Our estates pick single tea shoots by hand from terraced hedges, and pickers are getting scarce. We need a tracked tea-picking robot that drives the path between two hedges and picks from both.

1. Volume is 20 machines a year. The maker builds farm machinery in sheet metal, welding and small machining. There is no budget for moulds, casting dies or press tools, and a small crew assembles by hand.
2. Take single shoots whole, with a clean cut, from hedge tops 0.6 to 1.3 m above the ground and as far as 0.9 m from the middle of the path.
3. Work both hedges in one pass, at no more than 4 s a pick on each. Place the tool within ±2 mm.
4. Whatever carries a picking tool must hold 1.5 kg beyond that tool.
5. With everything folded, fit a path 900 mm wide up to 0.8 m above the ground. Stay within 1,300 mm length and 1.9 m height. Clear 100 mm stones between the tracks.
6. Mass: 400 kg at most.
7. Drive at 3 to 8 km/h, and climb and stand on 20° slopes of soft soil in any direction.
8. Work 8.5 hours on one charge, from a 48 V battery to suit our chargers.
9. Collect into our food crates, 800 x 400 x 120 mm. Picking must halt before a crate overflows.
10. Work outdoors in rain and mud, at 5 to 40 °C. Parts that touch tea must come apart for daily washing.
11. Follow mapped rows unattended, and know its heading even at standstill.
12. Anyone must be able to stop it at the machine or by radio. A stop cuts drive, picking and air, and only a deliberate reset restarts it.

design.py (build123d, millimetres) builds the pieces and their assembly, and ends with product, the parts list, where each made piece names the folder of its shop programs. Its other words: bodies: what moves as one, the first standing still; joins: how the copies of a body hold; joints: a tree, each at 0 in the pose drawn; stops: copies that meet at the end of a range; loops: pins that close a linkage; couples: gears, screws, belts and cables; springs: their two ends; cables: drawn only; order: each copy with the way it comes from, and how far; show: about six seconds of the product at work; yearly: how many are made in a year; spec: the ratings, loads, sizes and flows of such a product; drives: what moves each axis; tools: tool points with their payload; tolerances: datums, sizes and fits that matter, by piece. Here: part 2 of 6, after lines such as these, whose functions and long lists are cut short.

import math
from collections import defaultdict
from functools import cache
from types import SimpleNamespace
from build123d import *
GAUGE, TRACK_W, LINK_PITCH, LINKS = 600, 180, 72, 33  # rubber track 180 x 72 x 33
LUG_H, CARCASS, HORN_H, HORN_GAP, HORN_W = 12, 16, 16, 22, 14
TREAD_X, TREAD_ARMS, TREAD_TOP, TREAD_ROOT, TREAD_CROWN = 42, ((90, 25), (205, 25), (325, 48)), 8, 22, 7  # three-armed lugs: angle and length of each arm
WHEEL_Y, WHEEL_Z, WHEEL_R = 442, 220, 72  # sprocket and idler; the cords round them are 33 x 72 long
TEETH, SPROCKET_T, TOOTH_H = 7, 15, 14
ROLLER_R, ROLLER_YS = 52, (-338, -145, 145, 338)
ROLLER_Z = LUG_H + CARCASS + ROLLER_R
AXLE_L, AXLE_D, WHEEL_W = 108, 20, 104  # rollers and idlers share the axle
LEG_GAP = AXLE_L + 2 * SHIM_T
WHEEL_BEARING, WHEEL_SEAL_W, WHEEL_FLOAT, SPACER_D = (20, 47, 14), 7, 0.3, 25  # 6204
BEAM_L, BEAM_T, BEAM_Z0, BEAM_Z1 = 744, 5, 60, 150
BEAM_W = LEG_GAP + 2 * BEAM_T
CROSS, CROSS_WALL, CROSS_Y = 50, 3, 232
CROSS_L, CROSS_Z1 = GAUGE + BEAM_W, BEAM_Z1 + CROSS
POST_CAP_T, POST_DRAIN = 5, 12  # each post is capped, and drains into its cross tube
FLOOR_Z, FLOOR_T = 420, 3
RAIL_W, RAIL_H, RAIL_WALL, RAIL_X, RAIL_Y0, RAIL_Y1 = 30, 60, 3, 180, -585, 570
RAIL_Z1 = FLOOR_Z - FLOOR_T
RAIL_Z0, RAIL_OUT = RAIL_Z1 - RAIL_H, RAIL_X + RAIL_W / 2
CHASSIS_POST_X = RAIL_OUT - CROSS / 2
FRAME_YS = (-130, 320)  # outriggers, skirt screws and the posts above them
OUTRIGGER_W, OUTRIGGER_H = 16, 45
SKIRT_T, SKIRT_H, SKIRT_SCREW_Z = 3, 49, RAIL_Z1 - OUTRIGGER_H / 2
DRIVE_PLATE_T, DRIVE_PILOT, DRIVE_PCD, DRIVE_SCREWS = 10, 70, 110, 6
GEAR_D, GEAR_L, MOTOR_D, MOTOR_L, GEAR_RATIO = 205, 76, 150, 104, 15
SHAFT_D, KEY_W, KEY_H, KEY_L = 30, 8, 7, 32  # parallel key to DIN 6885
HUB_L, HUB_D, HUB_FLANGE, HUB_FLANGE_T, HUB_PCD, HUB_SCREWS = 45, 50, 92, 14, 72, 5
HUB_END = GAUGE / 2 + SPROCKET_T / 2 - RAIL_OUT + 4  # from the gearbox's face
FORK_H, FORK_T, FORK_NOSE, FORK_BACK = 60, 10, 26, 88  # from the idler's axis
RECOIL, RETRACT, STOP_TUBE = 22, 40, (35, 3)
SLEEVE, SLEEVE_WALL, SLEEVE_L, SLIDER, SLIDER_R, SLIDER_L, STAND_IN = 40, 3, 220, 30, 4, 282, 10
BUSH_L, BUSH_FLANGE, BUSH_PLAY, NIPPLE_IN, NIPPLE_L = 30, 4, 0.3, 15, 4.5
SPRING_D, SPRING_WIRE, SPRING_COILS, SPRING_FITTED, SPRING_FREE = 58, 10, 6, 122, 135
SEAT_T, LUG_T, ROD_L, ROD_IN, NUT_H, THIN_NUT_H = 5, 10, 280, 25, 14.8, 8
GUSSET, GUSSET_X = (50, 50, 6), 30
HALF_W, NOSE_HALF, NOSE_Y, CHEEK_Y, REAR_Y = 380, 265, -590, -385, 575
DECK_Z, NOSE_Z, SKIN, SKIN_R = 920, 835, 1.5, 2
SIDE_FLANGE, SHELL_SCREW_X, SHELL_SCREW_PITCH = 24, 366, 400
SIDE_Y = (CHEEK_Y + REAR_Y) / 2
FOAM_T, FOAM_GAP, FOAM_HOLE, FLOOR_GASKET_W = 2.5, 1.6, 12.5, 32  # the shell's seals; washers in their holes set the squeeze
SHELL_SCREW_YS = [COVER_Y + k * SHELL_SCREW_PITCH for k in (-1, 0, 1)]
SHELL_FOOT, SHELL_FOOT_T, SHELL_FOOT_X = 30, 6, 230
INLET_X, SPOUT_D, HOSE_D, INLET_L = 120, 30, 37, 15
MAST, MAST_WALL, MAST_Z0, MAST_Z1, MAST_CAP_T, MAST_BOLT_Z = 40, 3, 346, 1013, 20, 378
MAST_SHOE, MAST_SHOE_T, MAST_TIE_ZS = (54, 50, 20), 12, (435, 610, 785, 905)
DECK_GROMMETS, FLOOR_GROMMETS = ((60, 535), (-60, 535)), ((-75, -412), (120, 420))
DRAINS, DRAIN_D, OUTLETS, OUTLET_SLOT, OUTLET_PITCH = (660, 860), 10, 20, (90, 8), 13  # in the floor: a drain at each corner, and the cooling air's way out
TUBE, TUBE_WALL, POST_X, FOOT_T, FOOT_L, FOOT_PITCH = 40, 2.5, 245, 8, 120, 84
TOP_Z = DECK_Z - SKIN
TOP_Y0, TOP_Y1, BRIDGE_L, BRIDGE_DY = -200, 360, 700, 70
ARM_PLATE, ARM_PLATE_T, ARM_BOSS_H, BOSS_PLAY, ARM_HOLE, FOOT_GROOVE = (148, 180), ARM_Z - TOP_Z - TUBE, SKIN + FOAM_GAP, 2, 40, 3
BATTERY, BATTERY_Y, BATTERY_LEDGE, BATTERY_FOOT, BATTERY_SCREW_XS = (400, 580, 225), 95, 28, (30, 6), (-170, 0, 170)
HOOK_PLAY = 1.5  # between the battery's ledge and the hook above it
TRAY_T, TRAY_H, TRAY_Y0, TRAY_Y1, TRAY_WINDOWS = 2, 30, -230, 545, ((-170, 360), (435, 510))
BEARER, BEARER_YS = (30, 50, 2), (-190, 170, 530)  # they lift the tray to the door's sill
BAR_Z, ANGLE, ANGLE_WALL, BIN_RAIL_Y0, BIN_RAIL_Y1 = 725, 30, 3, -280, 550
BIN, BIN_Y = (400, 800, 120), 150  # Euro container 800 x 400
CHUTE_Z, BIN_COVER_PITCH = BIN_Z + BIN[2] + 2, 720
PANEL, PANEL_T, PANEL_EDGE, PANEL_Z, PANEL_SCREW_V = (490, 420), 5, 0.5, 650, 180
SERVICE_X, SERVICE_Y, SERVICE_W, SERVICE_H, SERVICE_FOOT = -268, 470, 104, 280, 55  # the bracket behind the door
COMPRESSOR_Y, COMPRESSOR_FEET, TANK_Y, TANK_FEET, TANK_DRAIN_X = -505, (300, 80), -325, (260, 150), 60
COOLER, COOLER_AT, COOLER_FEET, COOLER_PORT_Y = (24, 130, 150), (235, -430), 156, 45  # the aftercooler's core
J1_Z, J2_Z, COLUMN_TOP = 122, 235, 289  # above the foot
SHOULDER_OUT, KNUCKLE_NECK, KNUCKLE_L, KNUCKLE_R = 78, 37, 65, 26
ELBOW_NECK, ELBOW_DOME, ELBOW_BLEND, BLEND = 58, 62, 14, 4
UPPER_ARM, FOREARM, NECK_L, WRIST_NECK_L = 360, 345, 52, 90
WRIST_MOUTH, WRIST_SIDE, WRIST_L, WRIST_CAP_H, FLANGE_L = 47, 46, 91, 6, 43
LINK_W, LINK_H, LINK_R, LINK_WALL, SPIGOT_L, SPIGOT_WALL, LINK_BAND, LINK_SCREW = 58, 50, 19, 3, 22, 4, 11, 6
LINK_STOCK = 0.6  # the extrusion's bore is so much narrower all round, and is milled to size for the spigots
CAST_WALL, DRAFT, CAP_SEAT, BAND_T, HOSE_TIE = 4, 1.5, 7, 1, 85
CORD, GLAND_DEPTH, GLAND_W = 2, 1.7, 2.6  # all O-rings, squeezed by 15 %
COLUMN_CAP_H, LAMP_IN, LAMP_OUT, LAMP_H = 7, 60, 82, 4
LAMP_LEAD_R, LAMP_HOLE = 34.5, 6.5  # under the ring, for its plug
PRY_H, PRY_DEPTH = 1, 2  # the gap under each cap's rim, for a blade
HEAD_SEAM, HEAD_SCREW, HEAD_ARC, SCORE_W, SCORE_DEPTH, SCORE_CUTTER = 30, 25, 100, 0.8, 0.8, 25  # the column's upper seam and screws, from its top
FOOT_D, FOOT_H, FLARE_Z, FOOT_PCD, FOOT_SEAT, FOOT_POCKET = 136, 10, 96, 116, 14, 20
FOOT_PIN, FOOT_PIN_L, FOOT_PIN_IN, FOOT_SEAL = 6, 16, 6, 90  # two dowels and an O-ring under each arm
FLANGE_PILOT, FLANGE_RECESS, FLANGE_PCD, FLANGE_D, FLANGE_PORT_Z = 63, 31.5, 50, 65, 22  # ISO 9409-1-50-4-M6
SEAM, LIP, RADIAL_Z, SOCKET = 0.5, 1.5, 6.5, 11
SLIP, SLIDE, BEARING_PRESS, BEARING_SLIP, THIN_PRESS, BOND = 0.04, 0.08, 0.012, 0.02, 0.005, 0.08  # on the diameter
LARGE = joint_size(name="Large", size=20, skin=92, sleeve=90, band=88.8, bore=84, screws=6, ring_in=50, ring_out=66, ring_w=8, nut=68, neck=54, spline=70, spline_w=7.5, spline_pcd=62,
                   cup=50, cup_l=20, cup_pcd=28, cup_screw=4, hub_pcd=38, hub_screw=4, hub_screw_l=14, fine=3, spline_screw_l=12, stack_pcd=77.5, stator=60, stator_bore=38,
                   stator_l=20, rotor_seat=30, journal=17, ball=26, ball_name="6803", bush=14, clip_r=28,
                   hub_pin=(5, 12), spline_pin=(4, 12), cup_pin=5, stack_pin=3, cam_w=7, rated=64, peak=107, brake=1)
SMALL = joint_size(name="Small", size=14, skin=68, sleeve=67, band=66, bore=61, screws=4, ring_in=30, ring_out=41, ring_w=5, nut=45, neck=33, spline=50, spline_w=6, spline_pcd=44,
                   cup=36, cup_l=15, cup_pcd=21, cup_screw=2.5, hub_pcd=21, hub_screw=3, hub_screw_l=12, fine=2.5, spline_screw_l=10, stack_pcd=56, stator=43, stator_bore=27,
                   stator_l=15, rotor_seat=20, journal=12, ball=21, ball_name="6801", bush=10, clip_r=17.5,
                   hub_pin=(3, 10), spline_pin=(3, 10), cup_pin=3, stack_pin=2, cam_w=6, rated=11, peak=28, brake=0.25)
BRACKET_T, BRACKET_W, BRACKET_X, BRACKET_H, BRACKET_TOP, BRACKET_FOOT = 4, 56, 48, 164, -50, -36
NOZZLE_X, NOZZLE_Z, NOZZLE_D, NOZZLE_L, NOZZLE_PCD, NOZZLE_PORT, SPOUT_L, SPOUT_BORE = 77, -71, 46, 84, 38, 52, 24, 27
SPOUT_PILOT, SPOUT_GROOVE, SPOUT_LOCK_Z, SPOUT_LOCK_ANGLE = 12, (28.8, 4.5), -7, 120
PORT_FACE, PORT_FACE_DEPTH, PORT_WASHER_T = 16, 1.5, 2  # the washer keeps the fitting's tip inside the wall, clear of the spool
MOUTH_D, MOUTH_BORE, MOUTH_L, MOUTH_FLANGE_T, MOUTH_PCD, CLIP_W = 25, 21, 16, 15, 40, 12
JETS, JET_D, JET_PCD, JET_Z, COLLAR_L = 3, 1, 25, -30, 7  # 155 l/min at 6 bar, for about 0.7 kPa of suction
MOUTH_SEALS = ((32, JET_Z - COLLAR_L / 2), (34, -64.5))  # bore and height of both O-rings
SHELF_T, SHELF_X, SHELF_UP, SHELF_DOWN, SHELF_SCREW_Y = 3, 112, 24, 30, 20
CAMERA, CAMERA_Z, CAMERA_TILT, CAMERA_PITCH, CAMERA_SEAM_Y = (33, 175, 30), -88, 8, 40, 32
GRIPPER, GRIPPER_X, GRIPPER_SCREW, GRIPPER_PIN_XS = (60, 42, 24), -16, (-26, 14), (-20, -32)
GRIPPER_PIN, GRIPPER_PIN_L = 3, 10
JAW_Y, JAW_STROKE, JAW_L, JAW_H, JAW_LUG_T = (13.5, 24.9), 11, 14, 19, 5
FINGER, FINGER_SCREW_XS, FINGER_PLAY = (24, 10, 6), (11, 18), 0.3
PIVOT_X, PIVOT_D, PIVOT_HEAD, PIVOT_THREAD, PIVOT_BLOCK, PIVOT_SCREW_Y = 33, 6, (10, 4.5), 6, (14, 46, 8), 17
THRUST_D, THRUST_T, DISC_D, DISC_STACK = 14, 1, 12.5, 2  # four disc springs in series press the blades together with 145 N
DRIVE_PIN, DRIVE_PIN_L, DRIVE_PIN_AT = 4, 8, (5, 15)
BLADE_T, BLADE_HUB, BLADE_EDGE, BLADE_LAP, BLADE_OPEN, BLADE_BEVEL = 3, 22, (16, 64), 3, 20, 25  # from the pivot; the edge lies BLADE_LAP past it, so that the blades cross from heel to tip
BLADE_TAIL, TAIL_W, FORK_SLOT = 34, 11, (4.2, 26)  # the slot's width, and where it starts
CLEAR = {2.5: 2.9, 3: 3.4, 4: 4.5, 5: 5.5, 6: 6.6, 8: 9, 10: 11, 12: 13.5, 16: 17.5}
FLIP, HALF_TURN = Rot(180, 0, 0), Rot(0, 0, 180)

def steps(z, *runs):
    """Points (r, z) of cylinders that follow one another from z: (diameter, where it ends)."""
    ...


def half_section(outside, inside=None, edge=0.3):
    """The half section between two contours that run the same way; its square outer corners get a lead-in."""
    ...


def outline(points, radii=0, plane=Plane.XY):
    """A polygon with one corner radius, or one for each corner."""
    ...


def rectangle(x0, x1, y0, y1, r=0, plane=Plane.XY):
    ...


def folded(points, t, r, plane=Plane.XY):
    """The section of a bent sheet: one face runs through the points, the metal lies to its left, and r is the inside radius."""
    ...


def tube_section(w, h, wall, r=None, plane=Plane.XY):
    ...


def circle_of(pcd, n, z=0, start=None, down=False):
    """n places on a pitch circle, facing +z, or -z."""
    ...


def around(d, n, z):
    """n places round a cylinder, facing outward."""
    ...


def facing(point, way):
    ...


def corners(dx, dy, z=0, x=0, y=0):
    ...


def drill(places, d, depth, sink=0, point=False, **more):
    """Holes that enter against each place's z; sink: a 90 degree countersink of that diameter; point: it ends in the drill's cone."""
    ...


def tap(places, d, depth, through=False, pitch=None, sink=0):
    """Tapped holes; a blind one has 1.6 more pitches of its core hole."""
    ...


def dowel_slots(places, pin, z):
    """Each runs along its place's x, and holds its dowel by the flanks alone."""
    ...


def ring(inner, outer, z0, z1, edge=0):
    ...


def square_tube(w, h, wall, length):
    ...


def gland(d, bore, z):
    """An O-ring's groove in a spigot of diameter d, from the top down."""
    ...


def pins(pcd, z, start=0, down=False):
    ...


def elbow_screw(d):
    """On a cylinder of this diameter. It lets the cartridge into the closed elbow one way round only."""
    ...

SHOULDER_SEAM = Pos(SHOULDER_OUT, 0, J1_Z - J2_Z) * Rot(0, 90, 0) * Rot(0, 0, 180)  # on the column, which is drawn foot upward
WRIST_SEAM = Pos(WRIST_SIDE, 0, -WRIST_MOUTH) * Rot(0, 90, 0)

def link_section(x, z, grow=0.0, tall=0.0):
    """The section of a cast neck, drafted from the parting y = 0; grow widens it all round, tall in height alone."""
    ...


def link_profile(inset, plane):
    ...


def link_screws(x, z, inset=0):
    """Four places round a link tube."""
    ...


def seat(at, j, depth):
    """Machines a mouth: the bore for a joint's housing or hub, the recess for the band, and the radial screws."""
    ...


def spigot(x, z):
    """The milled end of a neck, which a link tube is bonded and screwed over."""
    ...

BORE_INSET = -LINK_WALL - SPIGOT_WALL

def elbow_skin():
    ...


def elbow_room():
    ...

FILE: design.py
def make_elbow_housing():
    with BuildPart() as p:
        add([elbow_skin(), spigot(NECK_L, -ELBOW_NECK)])
        add(elbow_room(), mode=Mode.SUBTRACT)
        seat(Pos(), LARGE, LARGE.depth)
        tap(link_screws(NECK_L + LINK_SCREW, -ELBOW_NECK, LINK_WALL), 3, SPIGOT_WALL, True)
        drill([elbow_screw(LARGE.skin)], CLEAR[3], CAST_WALL + 1, 6.8, through=True)
    return p.part


def tee(d, length, seam, reach, blend=0):
    """A barrel with a side branch that ends at a seam and narrows toward the barrel's axis."""
    with BuildPart() as p:
        revolve(HALF_TURN * half_section(steps(-LIP, (d, -length)), edge=0), Axis.Z)
        revolve(seam * half_section([(d / 2, -LIP), (d / 2 - 1, 3 - reach)], edge=0), Axis(seam))
        if blend:
            fillet(p.edges(Select.NEW), blend)
    return p.part


def cap_seat(j, length):
    revolve(half_section([(j.bore / 2, CAP_SEAT - length), (j.bore / 2, 0.4 - length), (j.bore / 2 + 0.4, -length)], edge=0), Axis.Z, mode=Mode.SUBTRACT)


COLUMN_L = COLUMN_TOP - J1_Z
HEAD_SCREWS = around(LARGE.skin, 4, HEAD_SCREW - COLUMN_L)[1:3]
SCORE_R = LARGE.skin / 2 - SCORE_DEPTH + SCORE_CUTTER / 2
column_skin = cache(lambda: tee(LARGE.skin, COLUMN_L, SHOULDER_SEAM, SHOULDER_OUT, BLEND))
column_room = cache(lambda: tee(LARGE.bore - 1, COLUMN_L, SHOULDER_SEAM, SHOULDER_OUT))
wrist_skin = cache(lambda: tee(SMALL.skin, WRIST_L, WRIST_SEAM, WRIST_SIDE, BLEND))
wrist_room = cache(lambda: tee(SMALL.bore - 1, WRIST_L, WRIST_SEAM, WRIST_SIDE))


def make_column():
    """Its head is cast on: the seam under it is a score, and the two screws close their holes"""
    with BuildPart() as p:
        add(column_skin())
        add(column_room(), mode=Mode.SUBTRACT)
        seat(Pos(), LARGE, SOCKET + 0.5)
        seat(SHOULDER_SEAM, LARGE, LARGE.depth)
        cap_seat(LARGE, COLUMN_L)
        with BuildSketch(Plane.XY.offset(HEAD_SEAM - COLUMN_L)):
            SlotArc(Edge.make_circle(SCORE_R, start_angle=180 - HEAD_ARC, end_angle=180 + HEAD_ARC), SCORE_CUTTER)
        extrude(amount=-SCORE_W, mode=Mode.SUBTRACT)
        tap(HEAD_SCREWS, 2.5, CAST_WALL + 0.5, True)
    return p.part


def make_wrist_housing():
    with BuildPart() as p:
        add(wrist_skin())
        add(wrist_room(), mode=Mode.SUBTRACT)
        seat(Pos(), SMALL, SMALL.depth)
        seat(WRIST_SEAM, SMALL, SOCKET + 0.5)
        cap_seat(SMALL, WRIST_L)
    return p.part


@cache
def forearm_end_skin():
    with BuildPart() as p:
        revolve(HALF_TURN * half_section(steps(-LIP, (SMALL.skin, -WRIST_L)), edge=0), Axis.Z)
        loft([link_section(x, -WRIST_MOUTH, grow, tall) for x, grow, tall in ((0, 3.5, 4), (34, 3, 3.5), (62, 1.2, 1.4), (WRIST_NECK_L, 0, 0))])
        fillet(p.edges(Select.NEW), BLEND)
    return p.part


@cache
def forearm_end_room():
    with BuildPart() as p:
        revolve(half_section(steps(-LIP, (SMALL.bore - 1, -WRIST_L)), edge=0), Axis.Z)
        loft([link_section(x, -WRIST_MOUTH, grow, tall) for x, grow, tall in ((0, -1, 4), (34, -1.5, 3.5), (WRIST_NECK_L - 6, -4.5, 0), (WRIST_NECK_L, BORE_INSET, 0), (WRIST_NECK_L + SPIGOT_L, BORE_INSET, 0))], ruled=True)
    return p.part


def make_forearm_end():
    """The housing of the first wrist joint, with a neck that flows into the forearm."""
    with BuildPart() as p:
        add([forearm_end_skin(), spigot(WRIST_NECK_L, -WRIST_MOUTH)])
        add(forearm_end_room(), mode=Mode.SUBTRACT)
        seat(Pos(), SMALL, SMALL.depth)
        cap_seat(SMALL, WRIST_L)
        tap(link_screws(WRIST_NECK_L + LINK_SCREW, -WRIST_MOUTH, LINK_WALL), 3, SPIGOT_WALL, True)
    return p.part


def link_tube(length):
    with BuildPart() as p:
        extrude(tube_section(LINK_W, LINK_H, LINK_WALL + LINK_STOCK, LINK_R, Plane.YZ), length)
        for x in (0, length):
            extrude(link_profile(LINK_WALL, Plane.YZ.offset(x)), SPIGOT_L + 1, both=True, mode=Mode.SUBTRACT)
        drill(link_screws(LINK_SCREW, 0) + link_screws(length - LINK_SCREW, 0), CLEAR[3], LINK_WALL + 1, 6.8, through=True)
    return p.part


UPPER_TUBE_L, FOREARM_TUBE_L = UPPER_ARM - 2 * NECK_L, FOREARM - NECK_L - WRIST_NECK_L


def make_upper_arm_tube():
    return link_tube(UPPER_TUBE_L)


def make_forearm_tube():
    return link_tube(FOREARM_TUBE_L)


def make_link_band():
    """Half a millimetre under size all round, so that it grips."""
    with BuildPart() as p:
        extrude(tube_section(LINK_W + 2 * BAND_T, LINK_H + 2 * BAND_T, BAND_T + 0.5, LINK_R + BAND_T, Plane.YZ), LINK_BAND)
    return p.part


def make_arm_base():
    """A bell with four bolt pockets; z = 0 is the seam of the first joint."""
    j, foot = LARGE, -J1_Z
    with BuildPart() as p:
        revolve(outline([(j.bore / 2 - 1, -LIP), (j.skin / 2, -LIP), (j.skin / 2, foot + FLARE_Z - 16), (FOOT_D / 2, foot + FOOT_H + 16), (FOOT_D / 2, foot), (j.bore / 2 - 1, foot)], [0, 0, 70, 70, 0, 0], Plane.XZ), Axis.Z)
        seat(Pos(), j, j.depth)
        with BuildSketch(Plane.XY.offset(foot + FOOT_SEAT)):
            with PolarLocations(FOOT_PCD / 2 + 10, 4):
                SlotCenterToCenter(20, FOOT_POCKET)
        extrude(amount=FLARE_Z - FOOT_SEAT, mode=Mode.SUBTRACT)
        drill(circle_of(FOOT_PCD, 4, foot + FOOT_SEAT, 0), CLEAR[8], FOOT_SEAT + 1, through=True)
        drill(pins(FOOT_PCD, foot, -45, True), FOOT_PIN, FOOT_PIN_IN + 2, point=True, ream=True)
    return p.part


CAP_SEAL_Z = -2.9


def cap_section(j, h, edge):
    """A cap on its spigot, z = 0 at the shoulder; an O-ring seals it, and holds it when cold shrinks the spigot."""
    d, inner = j.bore + 0.06, j.bore / 2 - 3.5
    points = [(0, h), *steps(h, (j.skin, PRY_H), (j.skin - 2 * PRY_DEPTH, 0)), *steps(0, *gland(d, j.bore, CAP_SEAL_Z), (d, 1.5 - CAP_SEAT)), (d / 2 - 0.4, 1 - CAP_SEAT), (inner, 1 - CAP_SEAT), (inner, h - 2), (0, h - 2)]
    return outline(points, [0, edge], Plane.XZ)


def make_wrist_cap():
    with BuildPart() as p:
        revolve(cap_section(SMALL, WRIST_CAP_H, 4.5), Axis.Z)
    return p.part


def make_column_cap():
    with BuildPart() as p:
        revolve(cap_section(LARGE, COLUMN_CAP_H, 3), Axis.Z)
        revolve(half_section(steps(COLUMN_CAP_H, (LAMP_IN - 0.2, COLUMN_CAP_H + LAMP_H)), edge=0), Axis.Z)
        drill([Pos(-LAMP_LEAD_R, 0, COLUMN_CAP_H)], LAMP_HOLE, 3, through=True)
    return p.part


def make_status_ring():
    with BuildPart() as p:
        revolve(half_section([(LAMP_OUT / 2, 0), (LAMP_OUT / 2, 1), (LAMP_IN / 2 + 2, LAMP_H)], steps(0, (LAMP_IN, LAMP_H)), 0), Axis.Z)
    return p.part


FLANGE_PORTS = [facing((FLANGE_D / 2 * x, FLANGE_D / 2 * y, -FLANGE_PORT_Z), (x, y, 0)) for x, y in ((0, -1), (-1, 0))]


def make_tool_flange():
    j = SMALL
    with BuildPart() as p:
        revolve(half_section(steps(-LIP, (j.sleeve, -SOCKET), (FLANGE_D, 6.5 - FLANGE_L), (FLANGE_PILOT - 0.02, -FLANGE_L)), edge=0.4), Axis.Z)
        revolve(half_section(steps(-LIP, (j.bore, -SOCKET - 0.5), (54, -29)), edge=0), Axis.Z, mode=Mode.SUBTRACT)
        revolve(half_section(steps(6.2 - FLANGE_L, (FLANGE_RECESS, -FLANGE_L)), edge=0), Axis.Z, mode=Mode.SUBTRACT)
        drill(around(j.sleeve, j.screws, -RADIAL_Z), CLEAR[3], 4, 6.8, through=True)
        tap(circle_of(FLANGE_PCD, 4, -FLANGE_L, down=True), 6, 9.5)
        drill(circle_of(FLANGE_PCD, 1, -FLANGE_L, 0, True), 6, 7, point=True, ream=True)
        tap(FLANGE_PORTS, 8, 6, True, 1)
    return p.part


def flange_fitting(d, h):
    """A button or socket with an M8 x 1 shank."""
    with BuildPart() as p:
        revolve(half_section(steps(-8, (8, 0), (11, 1.5), (d, h))), Axis.Z)
    return p.part


# ================================================================ picking tool
GRIPPER_SCREWS = [Pos(GRIPPER_SCREW[0], s * GRIPPER_SCREW[1], 0) for s in (-1, 1)]
SHELF_SCREWS = [facing((BRACKET_X - BRACKET_T, s * SHELF_SCREW_Y, NOZZLE_Z + SHELF_UP - 8), (-1, 0, 0)) for s in (-1, 1)]
CUTTER_PORTS = [facing((GRIPPER_X - x, GRIPPER[1] / 2, 0), (0, 1, 0)) for x in (25, 50)]
CAMERA_AT = Pos(SHELF_X, 0, CAMERA_Z) * Rot(CAMERA_TILT, 0, 0)
CAMERA_HOLES = [facing((0, s * CAMERA_PITCH / 2, 0), (-1, 0, 0)) for s in (-1, 1)]
CAMERA_SCREWS = [CAMERA_AT * at * Pos(0, 0, SHELF_T) for at in CAMERA_HOLES]  # countersunk, so that they fix its tilt
FOOT_TOP = Pos(0, 0, BRACKET_T - BRACKET_H)
GRIPPER_PINS = [Pos(x, 0, 0) for x in GRIPPER_PIN_XS]
PIVOT_SCREWS = [Pos(PIVOT_X, s * PIVOT_SCREW_Y, 0) for s in (-1, 1)]  # countersunk flush, so that they centre the block

def make_tool_bracket():
    with BuildPart() as p:
        extrude(folded([(BRACKET_FOOT, -BRACKET_H), (BRACKET_X, -BRACKET_H), (BRACKET_X, 0), (BRACKET_TOP, 0)], BRACKET_T, 5, Plane.XZ), BRACKET_W / 2, both=True)
        chamfer(p.edges().filter_by(Axis.Z).group_by(Axis.X)[0], 14)
        drill(circle_of(FLANGE_PCD, 4), CLEAR[6], BRACKET_T)
        drill([Pos(FLANGE_PCD / 2, 0, 0)], 6, BRACKET_T + 1, through=True, ream=True)
        drill([FOOT_TOP * at for at in GRIPPER_SCREWS], CLEAR[5], BRACKET_T)
        drill([Pos(0, 0, -BRACKET_H) * GRIPPER_PINS[0] * FLIP], GRIPPER_PIN, BRACKET_T + 1, through=True, ream=True)
        extrude(dowel_slots(GRIPPER_PINS[1:], GRIPPER_PIN, -BRACKET_H), BRACKET_T, mode=Mode.SUBTRACT)
        drill([FOOT_TOP * at for at in PIVOT_SCREWS], 4.3, BRACKET_T + 1, 9, through=True)
        drill(SHELF_SCREWS, CLEAR[4], BRACKET_T)
    return p.part


def make_nozzle_shelf():
    """Carries the nozzle under it and the camera at its end."""
    with BuildPart() as p:
        extrude(folded([(BRACKET_X, NOZZLE_Z + SHELF_UP), (BRACKET_X, NOZZLE_Z), (SHELF_X - SHELF_T, NOZZLE_Z), (SHELF_X - SHELF_T, NOZZLE_Z - SHELF_DOWN)], SHELF_T, 4, Plane.XZ), BRACKET_W / 2, both=True)
        drill([Pos(NOZZLE_X, 0, NOZZLE_Z + SHELF_T)], SPOUT_D + 0.5, SHELF_T)
        drill([Pos(NOZZLE_X, 0, NOZZLE_Z + SHELF_T) * at for at in circle_of(NOZZLE_PCD, 2)], CLEAR[3], SHELF_T)
        drill(CAMERA_SCREWS, 4.3, SHELF_T + 1, 9, through=True)
        drill([at * Pos(0, 0, -BRACKET_T) for at in SHELF_SCREWS], CLEAR[4], SHELF_T)
    return p.part


AIR_PORT = facing((0, NOZZLE_D / 2 - PORT_FACE_DEPTH, -NOZZLE_PORT), (0, 1, 0))  # spot-faced for the fitting's sealing washer
SPOUT_LOCK = Rot(0, 0, SPOUT_LOCK_ANGLE) * facing((NOZZLE_D / 2, 0, SPOUT_LOCK_Z), (1, 0, 0))  # its key passes beside the bracket
NOZZLE_END = MOUTH_FLANGE_T - NOZZLE_L
MOUTH_SCREWS = circle_of(MOUTH_PCD, 2, -NOZZLE_L, 0, True)


def make_nozzle_body():
    """An air conveyor: the jets blow upward from its chamber, and draw the shoot into the hose."""
    (upper, _), (lower, _) = MOUTH_SEALS
    with BuildPart() as p:
        revolve(half_section(steps(0, (NOZZLE_D, NOZZLE_END)),
                             [*steps(0, (SPOUT_D + SLIDE, -SPOUT_PILOT), (SPOUT_BORE, JET_Z + 0.3), (upper, JET_Z - COLLAR_L - 1)), *steps(JET_Z - COLLAR_L - 4, (lower, NOZZLE_END))], 0.5), Axis.Z)
        add(AIR_PORT * ring(0, PORT_FACE, 0, 2 * PORT_FACE_DEPTH), mode=Mode.SUBTRACT)
        tap(circle_of(NOZZLE_PCD, 2), 3, 6)
        tap([at * Pos(0, 0, -MOUTH_FLANGE_T) for at in MOUTH_SCREWS], 3, 6)
        tap([AIR_PORT], 10, 5.5, True, 1)
        tap([SPOUT_LOCK], 4, (NOZZLE_D - SPOUT_D) / 2, True)
    return p.part


def make_hose_spout():
    """Plugs into the nozzle through the shelf, and a set screw enters its groove. For washing it pulls out with hose and clip on it;
    that lays the nozzle's two screws open, and the nozzle then slides out sideways over the blades."""
    d, w = SPOUT_GROOVE
    with BuildPart() as p:
        revolve(half_section(steps(SPOUT_L, (SPOUT_D, SPOUT_LOCK_Z + w / 2), (d, SPOUT_LOCK_Z - w / 2), (SPOUT_D, -SPOUT_PILOT)), steps(SPOUT_L, (SPOUT_BORE, -SPOUT_PILOT))), Axis.Z)
    return p.part


def make_nozzle_mouth():
    """A spool with the jets in its upper collar; with the nozzle off the shelf, two screws free it, and it pulls out by its flange."""
    (upper, z1), (lower, z2) = MOUTH_SEALS
    with BuildPart() as p:
        revolve(half_section(steps(JET_Z, *gland(upper - SLIDE, upper, z1), (upper - SLIDE, JET_Z - COLLAR_L), (MOUTH_BORE + 2, z2 + COLLAR_L / 2), *gland(lower - SLIDE, lower, z2),
                                   (lower - SLIDE, NOZZLE_END), (NOZZLE_D, -NOZZLE_L), (MOUTH_D, -NOZZLE_L - MOUTH_L)), steps(JET_Z, (MOUTH_BORE, -NOZZLE_L - MOUTH_L))), Axis.Z)
        drill(circle_of(JET_PCD, JETS, JET_Z, 0), JET_D, COLLAR_L + 0.5, through=True)
        drill(MOUTH_SCREWS, CLEAR[3], MOUTH_FLANGE_T + 0.5, through=True)
    return p.part


def push_fitting(shank, d, length):
    with BuildPart() as p:
        revolve(half_section(steps(-0.4 * shank - 2, (shank, 0), (d, 0.45 * length), (d - 2, length)), steps(-0.4 * shank - 2, (0.55 * shank, length))), Axis.Z)
    return p.part


def make_hose_clip():
    """A worm-drive clip, drawn in one with the hose's end that it squeezes"""
    with BuildPart() as p:
        add(ring(SPOUT_D, HOSE_D + 1, -CLIP_W, 0))
        extrude(rectangle(HOSE_D / 2 - 1, HOSE_D / 2 + 6, -7, 7, 2, Plane.XY.offset(2 - CLIP_W)), CLIP_W - 4)
    return p.part


def make_camera():
    """A stereo depth camera that looks down; x = 0 is its back."""
    w, length, h = CAMERA
    with BuildPart() as p:
        extrude(rectangle(0, w, -length / 2, length / 2, 8), h / 2, both=True)
        chamfer(p.edges().group_by(Axis.Z)[0] + p.edges().group_by(Axis.Z)[-1], 1)
        for s in (-1, 1):  # a seam to each side of its mount
            with BuildSketch(Plane.XZ.offset(s * CAMERA_SEAM_Y)):
                with Locations((w / 2, 0)):
                    Rectangle(w, h)
                    RectangleRounded(w - 1.5, h - 1.5, 1.5, mode=Mode.SUBTRACT)
            extrude(amount=0.5, both=True, mode=Mode.SUBTRACT)
        drill([Pos(w / 2, y, -h / 2) * FLIP for y in (-60, 60)], 20, 2)
        drill(CAMERA_HOLES, 4, 9)
    return p.part


def make_gripper_body():
    length, w, h = GRIPPER
    with BuildPart() as p:
        extrude(rectangle(-w / 2, w / 2, -h / 2, h / 2, 2, Plane.YZ.offset(GRIPPER_X)), -length, dir=(1, 0, 0))
        extrude(rectangle(-27, 27, -5, 5, 0, Plane.YZ.offset(GRIPPER_X)), 8)  # guide rail
        for s in (-1, 1):
            extrude(rectangle(s * 25, s * 27, -5, 5, 0, Plane.YZ.offset(GRIPPER_X + 8)), 4)
            extrude(rectangle(s * 6 - 1.5, s * 6 + 1.5, h / 2 - 2.5, h / 2, 0, Plane.YZ.offset(GRIPPER_X)), -length, dir=(1, 0, 0), mode=Mode.SUBTRACT)  # sensor grooves
        back = Plane((GRIPPER_X - length, 0, 0), x_dir=(0, 1, 0), z_dir=(-1, 0, 0)).location
        add([back * ring(0, 20, -0.8, 0), back * ring(17, 20, -2.5, 0)], mode=Mode.SUBTRACT)  # the cylinder's end cover
        drill([back * at for at in corners(w - 10, h - 8)], 3.3, 6)
        drill([facing((GRIPPER_X - 16, -w / 2, z), (0, -1, 0)) for z in (-7, 7)], 4.2, 3)
        drill([Pos(0, 0, h / 2) * at for at in GRIPPER_SCREWS], 5, 10)
        drill([Pos(0, 0, h / 2) * at for at in GRIPPER_PINS], GRIPPER_PIN, 7)
        drill(CUTTER_PORTS, 5, 5)  # M5
    return p.part


JAW_FACE, FINGER_TOP, FINGER_Y = GRIPPER_X + 0.1 + JAW_L, -BLADE_T - FINGER_PLAY, JAW_Y[1] - JAW_LUG_T
FINGER_SCREWS = [facing((x, FINGER_Y, FINGER_TOP - FINGER[2] / 2), (0, 1, 0)) for x in FINGER_SCREW_XS]
PIVOT_Z = BLADE_T + THRUST_T  # the block's underside
SHOULDER_L = 2 * PIVOT_Z + DISC_STACK
TAIL_ANGLE = math.degrees(math.atan2(DRIVE_PIN_AT[1], DRIVE_PIN_AT[0] - PIVOT_X)) + BLADE_OPEN


def make_gripper_jaw():
    """A carriage that embraces the rail, with a lug for its finger."""
    inner, outer = JAW_Y
    with BuildPart() as p:
        extrude(rectangle(inner, outer, -JAW_H / 2, JAW_H / 2, 0, Plane.YZ.offset(JAW_FACE - JAW_L)), JAW_L)
        extrude(rectangle(inner - 1, outer + 1, -5.05, 5.05, 0, Plane.YZ.offset(GRIPPER_X)), 8.05, mode=Mode.SUBTRACT)
        extrude(rectangle(FINGER_Y, outer, -JAW_H / 2, FINGER_TOP, 0, Plane.YZ.offset(JAW_FACE)), FINGER[0])
        extrude(rectangle(-2, inner, 0.15, 4, 0, Plane.YZ.offset(GRIPPER_X + 8.2)), 2.7)  # its rack
        extrude(rectangle(-3, outer + 1, -4.1, 0, 0, Plane.YZ.offset(GRIPPER_X + 8)), 3, mode=Mode.SUBTRACT)  # room for the other jaw's
        drill([at * Pos(0, 0, JAW_LUG_T) for at in FINGER_SCREWS], CLEAR[3], JAW_LUG_T)
    return p.part


def make_finger():
    """Lies in the corner between carriage and lug, and carries the pin that works a blade."""
    length, w, h = FINGER
    with BuildPart() as p:
        extrude(rectangle(FINGER_Y - w, FINGER_Y, FINGER_TOP - h, FINGER_TOP, 0, Plane.YZ.offset(JAW_FACE)), length)
        drill([Pos(*DRIVE_PIN_AT, FINGER_TOP)], DRIVE_PIN, h + 1, through=True, ream=True)
        tap(FINGER_SCREWS, 3, w, True)
    return p.part


def make_pivot_block():
    """Holds the scissors' pivot under the bracket's foot; z = 0 is its underside."""
    length, w, h = PIVOT_BLOCK
    with BuildPart() as p:
        extrude(Pos(PIVOT_X, 0) * rectangle(-length / 2, length / 2, -w / 2, w / 2, 2), h)
        tap([Pos(0, 0, h) * at for at in PIVOT_SCREWS], 4, h, True)
        tap([Pos(PIVOT_X, 0, 0) * FLIP], 5, h, True)
    return p.part


def make_pivot_screw():
    """A shoulder screw, z = 0 at the shoulder's end. With it out, from below, both blades draw off their pins."""
    d, h = PIVOT_HEAD
    with BuildPart() as p:
        revolve(half_section(steps(-PIVOT_THREAD, (5, 0), (PIVOT_D - SLIP, SHOULDER_L), (d, SHOULDER_L + h)), edge=0), Axis.Z)
        with BuildSketch(Plane.XY.offset(SHOULDER_L + h)):
            RegularPolygon(1.5, 6, major_radius=False)
        extrude(amount=-2.5, mode=Mode.SUBTRACT)
    return p.part


def blade_blank(t=BLADE_T, stock=0):
    """About the pivot, with the edge along x. stock: for grinding the bore."""
    tip, hub, (slot_w, slot_start) = BLADE_EDGE[1], BLADE_HUB / 2, FORK_SLOT
    with BuildPart() as p:
        with BuildSketch() as sketch:
            Circle(hub)
            add(outline([(0, BLADE_LAP), (0, -hub), (tip / 2, -hub), (tip, -BLADE_LAP - 2), (tip, BLADE_LAP)], [0, 0, 60, 4, 0]))
            add(Rot(0, 0, TAIL_ANGLE) * rectangle(0, BLADE_TAIL, -TAIL_W / 2, TAIL_W / 2, [0, 2, 2, 0]))
            fillet([v for v in sketch.vertices() if abs(math.hypot(v.X, v.Y) - hub) < 0.01 and abs(v.X) > 1], 3)
            with PolarLocations(BLADE_TAIL, 1, TAIL_ANGLE):
                SlotCenterToCenter(2 * (BLADE_TAIL - slot_start), slot_w, mode=Mode.SUBTRACT)
            Circle(PIVOT_D / 2 - stock, mode=Mode.SUBTRACT)
        extrude(amount=-t)
    return p.part


def make_blade():
    """z = 0 is the ground face that is pressed on the other blade's."""
    run, (heel, tip) = BLADE_T / math.tan(math.radians(BLADE_BEVEL)), BLADE_EDGE
    with BuildPart() as p:
        add(blade_blank())
        extrude(outline([(BLADE_LAP, 0), (BLADE_LAP - run, -BLADE_T), (BLADE_LAP, -BLADE_T)], 0, Plane.YZ.offset(heel)), tip, dir=(1, 0, 0), mode=Mode.SUBTRACT)
    return p.part


# ================================================================ undercarriage. One side is drawn: idler toward -y, sprocket toward +y; the other is turned half round
TRACK_WHEELS = [(WHEEL_Y, WHEEL_Z, WHEEL_R), (-WHEEL_Y, WHEEL_Z, WHEEL_R), (ROLLER_YS[0], ROLLER_Z, ROLLER_R), (ROLLER_YS[-1], ROLLER_Z, ROLLER_R)]


def track_line(out):
    """The loop that lies so far outside the track's running face, from the top of the sprocket."""
    pairs = list(zip(TRACK_WHEELS, TRACK_WHEELS[1:] + TRACK_WHEELS[:1]))
    normals = [(math.atan2(b[1] - a[1], b[0] - a[0]) - math.acos((a[2] - b[2]) / math.dist(a[:2], b[:2]))) % math.tau for a, b in pairs]
    on = lambda wheel, angle: (0, wheel[0] + (wheel[2] + out) * math.cos(angle), wheel[1] + (wheel[2] + out) * math.sin(angle))
    edges = []
    for (a, b), m, n in zip(pairs, normals, normals[1:] + [normals[0] + math.tau]):
        edges += [Edge.make_line(on(a, m), on(b, m)), Edge.make_three_point_arc(on(b, m), on(b, (m + n) / 2), on(b, n))]
    return edges


def track_place(links):
    """A place on the cords, so many links along: y runs with the track, z points outward."""
    edges = track_line(CARCASS / 2)
    s = links % LINKS / LINKS * sum(e.length for e in edges)
    for e in edges:
        if s <= e.length:
            return Plane(e.position_at(s / e.length), x_dir=(1, 0, 0), z_dir=e.tangent_at(s / e.length).cross(Vector(1, 0, 0))).location
        s -= e.length


def tread_outline(w, z):
    """A lug's section where its arms are w wide."""
    points = []
    for (angle, length), (following, _) in zip(TREAD_ARMS, TREAD_ARMS[1:] + TREAD_ARMS[:1]):
        half = (following - angle) % 360 / 2
        points += [Rot(0, 0, angle) * Pos(length, s * w / 2) for s in (-1, 1)] + [Rot(0, 0, angle + half) * Pos(w / 2 / math.sin(math.radians(half)), 0)]
    return Wire.make_polygon([(Pos(TREAD_X, 0, z) * at).position for at in points])


def make_track():
    """Staggered tread lugs outside, guide horns inside, and a window for the sprocket between the steel cores."""
    half, top = TRACK_W / 2, CARCASS / 2 + LUG_H
    lug = Solid.make_loft([tread_outline(TREAD_ROOT, 1), tread_outline(TREAD_TOP, top)], True).split(Plane((half - 35, 0, top), z_dir=(TREAD_CROWN, 0, 35)), Keep.BOTTOM)
    horn = lambda s: Solid.extrude(outline([(-13, -4), (-6, -CARCASS / 2 - HORN_H), (6, -CARCASS / 2 - HORN_H), (13, -4)], 0, Plane.YZ.offset(s * HORN_GAP / 2)).face(), (s * HORN_W, 0, 0))
    lugs, horns, window = [lug, lug.mirror(Plane.YZ)], [horn(1), horn(-1)], Solid.make_box(HORN_GAP - 2, 40, 40, Plane((1 - HORN_GAP / 2, -20, -20)))
    with BuildPart() as p:
        extrude(Face(Wire(track_line(CARCASS)), [Wire(track_line(0))]), half, both=True)
        add([track_place(k) * window for k in range(LINKS)], mode=Mode.SUBTRACT)
        add([track_place(k + n / 2) * lugs[n] for k in range(LINKS) for n in (0, 1)] + [track_place(k + 0.5) * h for k in range(LINKS) for h in horns])
        split(bisect_by=Plane.XY)
    return p.part


def make_track_beam():
    with BuildPart() as p:
        extrude(folded([(BEAM_W / 2, BEAM_Z0), (BEAM_W / 2, BEAM_Z1), (-BEAM_W / 2, BEAM_Z1), (-BEAM_W / 2, BEAM_Z0)], BEAM_T, 6, Plane.XZ), BEAM_L / 2, both=True)
        chamfer(p.edges().filter_by(Axis.X).group_by(Axis.Z)[0], 12)
        drill([facing((s * BEAM_W / 2, y, ROLLER_Z), (s, 0, 0)) for y in ROLLER_YS for s in (-1, 1)], CLEAR[12], BEAM_T)
    return p.part


BEARING_Z = WHEEL_W / 2 - WHEEL_SEAL_W - WHEEL_BEARING[2] - 1


def wheel_bore():
    """Each seat takes a bearing and a seal; the second is deeper, so that the bearings are not nipped."""
    seat_d = WHEEL_BEARING[1] - BEARING_PRESS
    return steps(-WHEEL_W / 2, (seat_d, -BEARING_Z), (40, BEARING_Z - WHEEL_FLOAT), (seat_d, WHEEL_W / 2))


def make_roller():
    """Runs to both sides of the guide horns."""
    waist, groove = 2 * (ROLLER_R - HORN_H) - 6, HORN_GAP / 2 + HORN_W + 2
    with BuildPart() as p:
        revolve(half_section(steps(-WHEEL_W / 2, (2 * ROLLER_R, -groove), (waist, groove), (2 * ROLLER_R, WHEEL_W / 2)), wheel_bore(), 0.8), Axis.Z)
    return p.part


def make_idler():
    """Its rim runs between the guide horns."""
    rim = HORN_GAP / 2 - 1
    with BuildPart() as p:
        revolve(half_section(steps(-WHEEL_W / 2, (62, -rim), (2 * WHEEL_R, rim), (62, WHEEL_W / 2)), wheel_bore(), 0.8), Axis.Z)
    return p.part


def make_axle():
    """The inner rings stand still, and slide on."""
    with BuildPart() as p:
        revolve(half_section(steps(-AXLE_L / 2, (AXLE_D - BEARING_SLIP, -BEARING_Z), (SPACER_D, BEARING_Z), (AXLE_D - BEARING_SLIP, AXLE_L / 2)), edge=0.5), Axis.Z)
        tap([Pos(0, 0, AXLE_L / 2), FLIP * Pos(0, 0, AXLE_L / 2)], 12, 21)
    return p.part


def make_axle_spacer():
    """Keeps the bearing's inner ring against its shoulder; the seal runs on it."""
    return ring(AXLE_D + 0.1, SPACER_D, 0, AXLE_L / 2 - BEARING_Z - WHEEL_BEARING[2], 0.3)


def make_idler_fork():
    """About the idler's axis."""
    half = LEG_GAP / 2 + FORK_T
    with BuildPart() as p:
        extrude(folded([(half, -FORK_NOSE), (half, FORK_BACK), (-half, FORK_BACK), (-half, -FORK_NOSE)], FORK_T, 1.5 * FORK_T), FORK_H / 2, both=True)
        fillet(p.edges().filter_by(Axis.X).group_by(Axis.Y)[0], 14)
        drill([facing((s * half, 0, 0), (s, 0, 0)) for s in (-1, 1)], CLEAR[12], FORK_T)
    return p.part


def make_slider():
    """Bright stainless bar, masked when the fork is coated."""
    with BuildPart() as p:
        extrude(rectangle(-SLIDER / 2, SLIDER / 2, -SLIDER / 2, SLIDER / 2, SLIDER_R), SLIDER_L)
        tap([Pos(0, 0, SLIDER_L)], 16, ROD_IN + 4)
    return p.part


GREASE_PORTS = [facing((SLEEVE / 2, 0, z), (1, 0, 0)) for z in (NIPPLE_IN, SLEEVE_L - NIPPLE_IN)]


def make_slider_sleeve():
    with BuildPart() as p:
        extrude(tube_section(SLEEVE, SLEEVE, SLEEVE_WALL), SLEEVE_L)
        tap(GREASE_PORTS, 6, SLEEVE_WALL, True)
    return p.part


def make_slider_bush():
    """Lines one end of the sleeve. Its tapered lip scrapes the slider; a grease nipple's tip keeps it in, and fresh grease drives the dirt out"""
    outside, inside = SLEEVE - 2 * SLEEVE_WALL - BUSH_PLAY, SLIDER + BUSH_PLAY
    with BuildPart() as p:
        with BuildSketch():
            RectangleRounded(SLEEVE, SLEEVE, 2 * SLEEVE_WALL)
        extrude(amount=-BUSH_FLANGE)
        chamfer(p.edges().group_by(Axis.Z)[0], BUSH_FLANGE - 1)
        with BuildSketch():
            RectangleRounded(outside, outside, SLEEVE_WALL)
        extrude(amount=BUSH_L)
        chamfer(p.edges().group_by(Axis.Z)[-1], 0.5)
        with BuildSketch():
            RectangleRounded(inside, inside, SLIDER_R)
        extrude(amount=BUSH_L, both=True, mode=Mode.SUBTRACT)
        drill(GREASE_PORTS[:1], 6 + BUSH_PLAY, SLEEVE / 2)
    return p.part


def make_grease_nipple():
    with BuildPart() as p:
        with BuildSketch():
            RegularPolygon(3.5, 6, major_radius=False)
        extrude(amount=3)
        revolve(half_section([*steps(-NIPPLE_L, (6, 3), (4.5, 6)), (3.25, 7.5), (2, 10.5)], edge=0), Axis.Z)
    return p.part


def make_sleeve_stand():
    with BuildPart() as p:
        extrude(outline([(-35, 0), (35, 0), (13, CROSS), (-13, CROSS)]), LUG_T)
    return p.part


def make_spring_lug():
    r = SPRING_D / 2 + 4
    with BuildPart() as p:
        extrude(outline([(-42, 0), (42, 0), (r, WHEEL_Z - BEAM_Z1 + r), (-r, WHEEL_Z - BEAM_Z1 + r)], [0, 0, 12, 12]), LUG_T)
        drill([Pos(0, WHEEL_Z - BEAM_Z1, LUG_T)], CLEAR[16], LUG_T)
    return p.part


def make_lug_gusset():
    length, h, t = GUSSET
    with BuildPart() as p:
        extrude(outline([(0, 0), (length, 0), (length, t), (t, h), (0, h)]), t)
    return p.part


def make_spring_seat():
    return ring(CLEAR[16], SPRING_D + 4, 0, SEAT_T)


def make_stop_tube():
    """Guides the spring, and meets the lug before the coils close."""
    d, wall = STOP_TUBE
    return ring(d - 2 * wall, d, 0, SPRING_FITTED - RECOIL)


def make_recoil_spring():
    return ring(SPRING_D - 2 * SPRING_WIRE, SPRING_D, 0, SPRING_FITTED)


def make_sprocket():
    """Its teeth reach into the track's windows; the steel cores rest between them."""
    tip = WHEEL_R + TOOTH_H
    with BuildPart() as p:
        with BuildSketch():
            Circle(WHEEL_R)
            with PolarLocations(0, TEETH):
                add(outline([(WHEEL_R - 6, -16), (tip, -7), (tip, 7), (WHEEL_R - 6, 16)], [0, 5, 5, 0]))
            Circle(HUB_D / 2 + 0.25, mode=Mode.SUBTRACT)
        extrude(amount=SPROCKET_T)
        drill(circle_of(HUB_PCD, HUB_SCREWS, SPROCKET_T, 90 + 180 / HUB_SCREWS), CLEAR[8], SPROCKET_T + 1, through=True, jig=True)
    return p.part


HUB_FACE = HUB_L - SPROCKET_T - 4
KEYWAY_TO = SHAFT_D / 2 + 3.3


def make_sprocket_hub():
    with BuildPart() as p:
        revolve(half_section(steps(0, (HUB_D, HUB_FACE - HUB_FLANGE_T), (HUB_FLANGE, HUB_FACE), (HUB_D, HUB_L)), steps(0, (SHAFT_D + 0.02, HUB_L)), 0.5), Axis.Z)
        extrude(rectangle(0, KEYWAY_TO, -KEY_W / 2, KEY_W / 2), HUB_L, mode=Mode.SUBTRACT)
        tap(circle_of(HUB_PCD, HUB_SCREWS, HUB_FACE), 8, HUB_FLANGE_T, True)
    return p.part


def make_drive_plate():
    """About the sprocket's axis: x runs along the track, y up."""
    post, top, low = CROSS_Y - WHEEL_Y - 15, RAIL_Z0 + 13 - WHEEL_Z, CROSS_Z1 + 8 - WHEEL_Z
    with BuildPart() as p:
        extrude(outline([(post, low), (-125, low), (-70, -85), (85, -85), (85, top), (post, top)], [5, 30, 30, 70, 10, 5]), DRIVE_PLATE_T)
        drill([Pos(0, 0, DRIVE_PLATE_T)], DRIVE_PILOT + 0.4, DRIVE_PLATE_T)
        drill(circle_of(DRIVE_PCD, DRIVE_SCREWS, DRIVE_PLATE_T), CLEAR[10], DRIVE_PLATE_T)
    return p.part


# The bought gear motor; z = 0 is its mounting face
MOTOR_END, KEY_Z = -GEAR_L - MOTOR_L, HUB_END - 22


def make_track_gearbox():
    with BuildPart() as p:
        revolve(half_section(steps(60, (DRIVE_PILOT, 0), (GEAR_D, -20), (GEAR_D - 3, -22), (GEAR_D, -44), (GEAR_D - 3, -46), (GEAR_D, -GEAR_L)),
                             steps(60, (36.1, -22), (160, -62), (26, -GEAR_L)), 0.7), Axis.Z)
        drill(circle_of(DRIVE_PCD, DRIVE_SCREWS), 10, 18)
    return p.part


def make_track_shaft():
    """Planet carrier and output shaft."""
    with BuildPart() as p:
        revolve(half_section(steps(HUB_END - 1, (SHAFT_D, HUB_END - HUB_L), (36, -22.1), (156, -61.9)), edge=0.5), Axis.Z)
        drill([Pos(0, 0, -62) * FLIP], 26, 30)
        drill([Pos(0, 0, HUB_END - 1)], 12, 24)
        add(Pos(SHAFT_D / 2 - 4, 0, KEY_Z) * make_key(), mode=Mode.SUBTRACT)
    return p.part


def make_key():
    with BuildPart() as p:
        with BuildSketch(Plane.YZ):
            SlotOverall(KEY_L, KEY_W, rotation=90)
        extrude(amount=KEY_H)
    return p.part


def make_track_motor():
    """Finned case, and the end bell that holds brake and encoder."""
    bell = MOTOR_END + 24
    with BuildPart() as p:
        revolve(half_section(steps(-GEAR_L, (MOTOR_D, bell), (MOTOR_D + 32, MOTOR_END + 6), (MOTOR_D - 20, MOTOR_END)), edge=2), Axis.Z)
        with BuildSketch(Plane.XY.offset(bell)):
            with PolarLocations(MOTOR_D / 2 + 4, 24, 7.5):
                Rectangle(16, 4)
        extrude(amount=-GEAR_L - bell)
        with BuildSketch(Plane.XY.offset(MOTOR_END + 2)):
            with PolarLocations(MOTOR_D / 2 + 16, 6):
                Circle(11)
        extrude(amount=30)
        with BuildSketch(Plane.XY.offset(MOTOR_END - 4)):  # the bell's bolt heads and ribs
            with PolarLocations(MOTOR_D / 2 + 18, 6):
                RegularPolygon(6.5, 6, major_radius=False)
            with PolarLocations(MOTOR_D / 4 + 8, 6):
                Rectangle(MOTOR_D / 2 - 8, 5)
            Circle(24)
        extrude(amount=11)
        revolve(half_section(steps(-GEAR_L, (132, bell), (24.1, bell - 12)), edge=0), Axis.Z, mode=Mode.SUBTRACT)
    return p.part


def make_track_stator():
    return ring(78, 132, MOTOR_END + 28, -GEAR_L - 4)


def make_track_rotor():
    """With the sun pinion on its end."""
    with BuildPart() as p:
        revolve(half_section(steps(-33, (25.9, -GEAR_L - 0.1), (30, -GEAR_L - 10), (76, MOTOR_END + 34), (30, MOTOR_END + 24.1), (24, MOTOR_END + 13))), Axis.Z)
    return p.part


# ================================================================ chassis
PLAN = [(-HALF_W, REAR_Y), (-HALF_W, CHEEK_Y), (-NOSE_HALF, NOSE_Y), (NOSE_HALF, NOSE_Y), (HALF_W, CHEEK_Y), (HALF_W, REAR_Y)]
POSTS = [(s * POST_X, y) for s in (1, -1) for y in FRAME_YS]
FOOT_BOLTS = [Pos(x, y + k * FOOT_PITCH / 2, 0) for x, y in POSTS for k in (-1, 1)]
CLINCH_HOLE, RIVET_NUT_D = 8.7, 7
TRAY_W, TRAY_Z = BATTERY[0] + 2 * TRAY_T + 4, FLOOR_Z + BEARER[1]
BATTERY_Z = TRAY_Z + TRAY_T
BATTERY_SCREWS = [Pos(x, (BATTERY[1] + BATTERY_FOOT[0]) / 2 + 3, 0) for x in BATTERY_SCREW_XS]
AIR_SCREWS = corners(*COMPRESSOR_FEET, y=COMPRESSOR_Y) + corners(*TANK_FEET, y=TANK_Y)
SERVICE_SCREWS = [Pos(SERVICE_X + s * (SERVICE_W / 2 - 20), SERVICE_Y - SERVICE_FOOT + 15, 0) for s in (-1, 1)]
COOLER_SCREWS = [Pos(0, s * COOLER_FEET / 2, 0) for s in (-1, 1)]
FLOOR_NUTS = AIR_SCREWS + SERVICE_SCREWS + [Pos(*COOLER_AT) * at for at in COOLER_SCREWS]
SHELL_FEET = [Pos(s * SHELL_FOOT_X, y, 0) for y in (NOSE_Y + SKIN + SHELL_FOOT / 2, REAR_Y - SKIN - SHELL_FOOT / 2) for s in (-1, 1)]
COVER_SCREWS = [Pos(s * SHELL_SCREW_X, y, 0) for y in SHELL_SCREW_YS for s in (-1, 1)]

DECK_SCREWS = [Pos(s * SHELL_SCREW_X, y, DECK_Z) for y in SHELL_SCREW_YS[::2] for s in (-1, 1)]
END_TUBE_L, OUTRIGGER_L = 2 * RAIL_X - RAIL_W, HALF_W - SKIRT_T - RAIL_OUT


def make_cross_tube():
    """Its top faces -x. A hole under each post vents it in welding and coating, and drains it."""
    with BuildPart() as p:
        extrude(tube_section(CROSS, CROSS, CROSS_WALL), CROSS_L)
        drill([facing((-CROSS / 2, 0, CROSS_L / 2 + s * CHASSIS_POST_X), (-1, 0, 0)) for s in (-1, 1)], POST_DRAIN, CROSS_WALL + 1, through=True)
    return p.part


def make_chassis_post():
    return square_tube(CROSS, CROSS, CROSS_WALL, RAIL_Z0 - POST_CAP_T - CROSS_Z1)


def make_post_cap():
    """Welded all round; it shuts the post, and spreads the narrower rail's load to all four walls."""
    with BuildPart() as p:
        extrude(rectangle(-CROSS / 2, CROSS / 2, -CROSS / 2, CROSS / 2, 2 * CROSS_WALL), POST_CAP_T)
    return p.part


def make_rail():
    return square_tube(RAIL_W, RAIL_H, RAIL_WALL, RAIL_Y1 - RAIL_Y0)


def make_end_tube():
    return square_tube(RAIL_W, RAIL_H, RAIL_WALL, END_TUBE_L)


def make_outrigger():
    with BuildPart() as p:
        extrude(rectangle(-OUTRIGGER_W / 2, OUTRIGGER_W / 2, -OUTRIGGER_H / 2, OUTRIGGER_H / 2), OUTRIGGER_L)
        tap([Pos(0, 0, OUTRIGGER_L)], 8, 16)
    return p.part


def make_platform():
    """z = 0 is its top."""
    with BuildPart() as p:
        extrude(outline(PLAN, 3), -FLOOR_T, dir=(0, 0, 1))
        drill(FOOT_BOLTS, CLEAR[8], FLOOR_T)
        drill(COVER_SCREWS + SHELL_FEET, CLEAR[6] + 1, FLOOR_T)  # with room for the weldments' scatter
        drill([Pos(x, y, 0) for x, y in FLOOR_GROMMETS], 32, FLOOR_T)
        drill(FLOOR_NUTS, CLINCH_HOLE, FLOOR_T)
        drill([*corners(*DRAINS, y=SIDE_Y), Pos(TANK_DRAIN_X, TANK_Y, 0)], DRAIN_D, FLOOR_T)
        with BuildSketch():  # under the compressor
            with Locations((0, COMPRESSOR_Y)), GridLocations(OUTLET_PITCH, 0, OUTLETS, 1):
                SlotOverall(*OUTLET_SLOT, rotation=90)
        extrude(amount=-FLOOR_T, mode=Mode.SUBTRACT)
    return p.part


def make_floor_gasket():
    with BuildPart() as p:
        with BuildSketch():
            add(outline(PLAN))
            offset(amount=-FLOOR_GASKET_W, mode=Mode.SUBTRACT)
        extrude(amount=FOAM_T)
        drill([Pos(0, 0, FOAM_T) * at for at in COVER_SCREWS + SHELL_FEET], FOAM_HOLE, FOAM_T)
    return p.part


def make_skirt():
    half, x = (REAR_Y - CHEEK_Y) / 2, RAIL_OUT + DRIVE_PLATE_T + 5
    with BuildPart() as p:
        extrude(folded([(x, -half), (HALF_W, -half), (HALF_W, half), (x, half)], SKIRT_T, 4), -SKIRT_H, dir=(0, 0, 1))
        drill([facing((HALF_W, s * (FRAME_YS[1] - FRAME_YS[0]) / 2, SKIRT_SCREW_Z - RAIL_Z1), (1, 0, 0)) for s in (-1, 1)], CLEAR[8], SKIRT_T)
    return p.part


def make_mast_shoe():
    """Its groove keeps the mast upright."""
    w, h, t = MAST_SHOE
    with BuildPart() as p:
        extrude(rectangle(-w / 2, w / 2, -h / 2, h / 2), t)
        extrude(rectangle(-MAST / 2 - 0.15, MAST / 2 + 0.15, -h, h, 0, Plane.XY.offset(MAST_SHOE_T)), t, mode=Mode.SUBTRACT)
        tap([Pos(0, -6, MAST_SHOE_T)], 8, MAST_SHOE_T, True)
    return p.part


def pan(dx, dy, side, end, t, r):
    """A sheet whose outer face is z = 0, with flanges toward -z: side deep at +x and -x, end deep at +y and -y.
    The corners are welded shut and ground before coating; they are drawn as folded"""
    x, y, bend = dx / 2, dy / 2, r + t
    with BuildPart() as p:
        extrude(folded([(x, -side), (x, 0), (-x, 0), (-x, -side)], t, r, Plane.XZ), y - bend, both=True)
        extrude(folded([(y, -end), (y, 0), (-y, 0), (-y, -end)], t, r, Plane.YZ), x - bend, both=True)
        for s in (-1, 1):  # the flanges close up at the corners
            extrude(rectangle(s * x, s * (x - t), t + 0.3 - y, y - t - 0.3, 0, Plane.XY.offset(-side)), side - bend - 1)
            extrude(rectangle(t - x, x - t, s * y, s * (y - t), 0, Plane.XY.offset(-end)), end - bend - 1)
    return p.part


def make_tray_bearer():
    return square_tube(*BEARER, TRAY_W)


def make_battery_tray():
    """A channel that runs to the door's sill."""
    x = TRAY_W / 2
    with BuildPart() as p:
        extrude(folded([(-x, TRAY_H), (-x, 0), (x, 0), (x, TRAY_H)], TRAY_T, 2, Plane.XZ.offset(-TRAY_Y1)), TRAY_Y1 - TRAY_Y0, dir=(0, -1, 0))
        for y0, y1 in TRAY_WINDOWS:
            extrude(rectangle(60 - x, x - 60, y0, y1, 20), TRAY_T, mode=Mode.SUBTRACT)
        drill([Pos(0, BATTERY_Y, TRAY_T) * at for at in BATTERY_SCREWS], CLINCH_HOLE, TRAY_T)
    return p.part


def make_battery_hook():
    """Holds the battery's front ledge down."""
    return angle_bar(BATTERY[0] - 40)


def make_battery():
    """With the three screws of its rear foot out, it slides by its handles over the sill onto a lifting trolley."""
    (w, length, h), (foot, foot_t), ledge = BATTERY, BATTERY_FOOT, ANGLE - ANGLE_WALL - HOOK_PLAY
    nose = -length / 2 - BATTERY_LEDGE
    with BuildPart() as p:
        extrude(rectangle(-w / 2, w / 2, -length / 2, length / 2, 8), h)
        chamfer(p.edges().group_by(Axis.Z)[0], 2)
        extrude(outline([(0, 0), (0, ledge), (nose + 12, ledge), (nose, ledge - 3), (nose, 3), (nose + 12, 0)], 0, Plane.YZ), w / 2 - 10, both=True)
        extrude(rectangle(10 - w / 2, w / 2 - 10, 0, length / 2 + foot, 5), foot_t)
        drill([Pos(0, 0, foot_t) * at for at in BATTERY_SCREWS], CLEAR[6] + 1, foot_t)
        for x in (-85, 85):  # handles
            extrude(Pos(x, length / 2, 70) * tube_section(120, 90, 10), 14)
        for x, d in ((-120, 22), (-60, 22), (0, 22), (60, 14)):  # plus, minus, charging port and CAN
            extrude(Plane.XZ.offset(-length / 2) * Pos(x, h - 50) * Face(Wire.make_circle(d / 2)), -16)
    return p.part


# ================================================================ upper frame
POST_L = TOP_Z - TUBE - FLOOR_Z - FOOT_T
BAR_L, BIN_RAIL_X, BIN_RAIL_L, RAIL_TOP = 2 * POST_X - TUBE, BIN[0] / 2 + ANGLE_WALL + 2, BIN_RAIL_Y1 - BIN_RAIL_Y0, BAR_Z + TUBE / 2
POST_NUTS = [facing((TUBE / 2, 0, PANEL_Z + k * PANEL_SCREW_V - FLOOR_Z - FOOT_T), (1, 0, 0)) for k in (-1, 1)]
ARM_BOLTS, ARM_PINS = circle_of(FOOT_PCD, 4, 0, 0), pins(FOOT_PCD, 0, 45)
BIN_COVER_Y, BIN_COVER_H = (BIN_RAIL_Y0 + BIN_RAIL_Y1) / 2, CHUTE_Z - RAIL_TOP - 5
BIN_COVER_SCREWS = [facing((s * (BIN_RAIL_X + SKIN), k * BIN_COVER_PITCH / 2, RAIL_TOP + ANGLE / 2 - CHUTE_Z), (s, 0, 0)) for s in (-1, 1) for k in (-1, 1)]


def make_frame_foot():
    with BuildPart() as p:
        extrude(rectangle(-30, 30, -FOOT_L / 2, FOOT_L / 2, 8), FOOT_T)
        tap([Pos(0, k * FOOT_PITCH / 2, FOOT_T) for k in (-1, 1)], 8, FOOT_T, True)
    return p.part


def make_frame_post():
    with BuildPart() as p:
        extrude(tube_section(TUBE, TUBE, TUBE_WALL), POST_L)
        drill(POST_NUTS, RIVET_NUT_D, TUBE_WALL + 1, through=True)
    return p.part


def make_top_rail():
    return square_tube(TUBE, TUBE, TUBE_WALL, TOP_Y1 - TOP_Y0)


def make_bridge():
    return square_tube(TUBE, TUBE, TUBE_WALL, BRIDGE_L)


def make_cross_bar():
    return square_tube(TUBE, TUBE, TUBE_WALL, BAR_L)


def arm_plate_blank(stock=0):
    dx, dy = ARM_PLATE
    with BuildPart() as p:
        extrude(rectangle(-dx / 2, dx / 2, -dy / 2, dy / 2, 8, Plane.XY.offset(-ARM_PLATE_T)), ARM_PLATE_T + stock)
        drill([Pos(0, 0, stock)], ARM_HOLE, ARM_PLATE_T + stock)
    return p.part


def make_arm_plate():
    """Its boss is milled after welding, and stands free through the plinth. Two dowels locate the arm on it; the arm's cable passes the middle, inside an O-ring."""
    with BuildPart() as p:
        add(arm_plate_blank())
        add([ring(FOOT_D, 2 * FOOT_D, -ARM_BOSS_H, 0), ring(FOOT_SEAL, FOOT_SEAL + 2 * FOOT_GROOVE, -GLAND_DEPTH, 0)], mode=Mode.SUBTRACT)
        tap(ARM_BOLTS, 8, ARM_PLATE_T, True)
        drill(ARM_PINS, FOOT_PIN, ARM_PLATE_T + 1, through=True, ream=True)
    return p.part


def make_boss_seal():
    """Between the arm's plate and the plinth."""
    return ring(FOOT_D, ARM_PLATE[0], 0, FOAM_T)
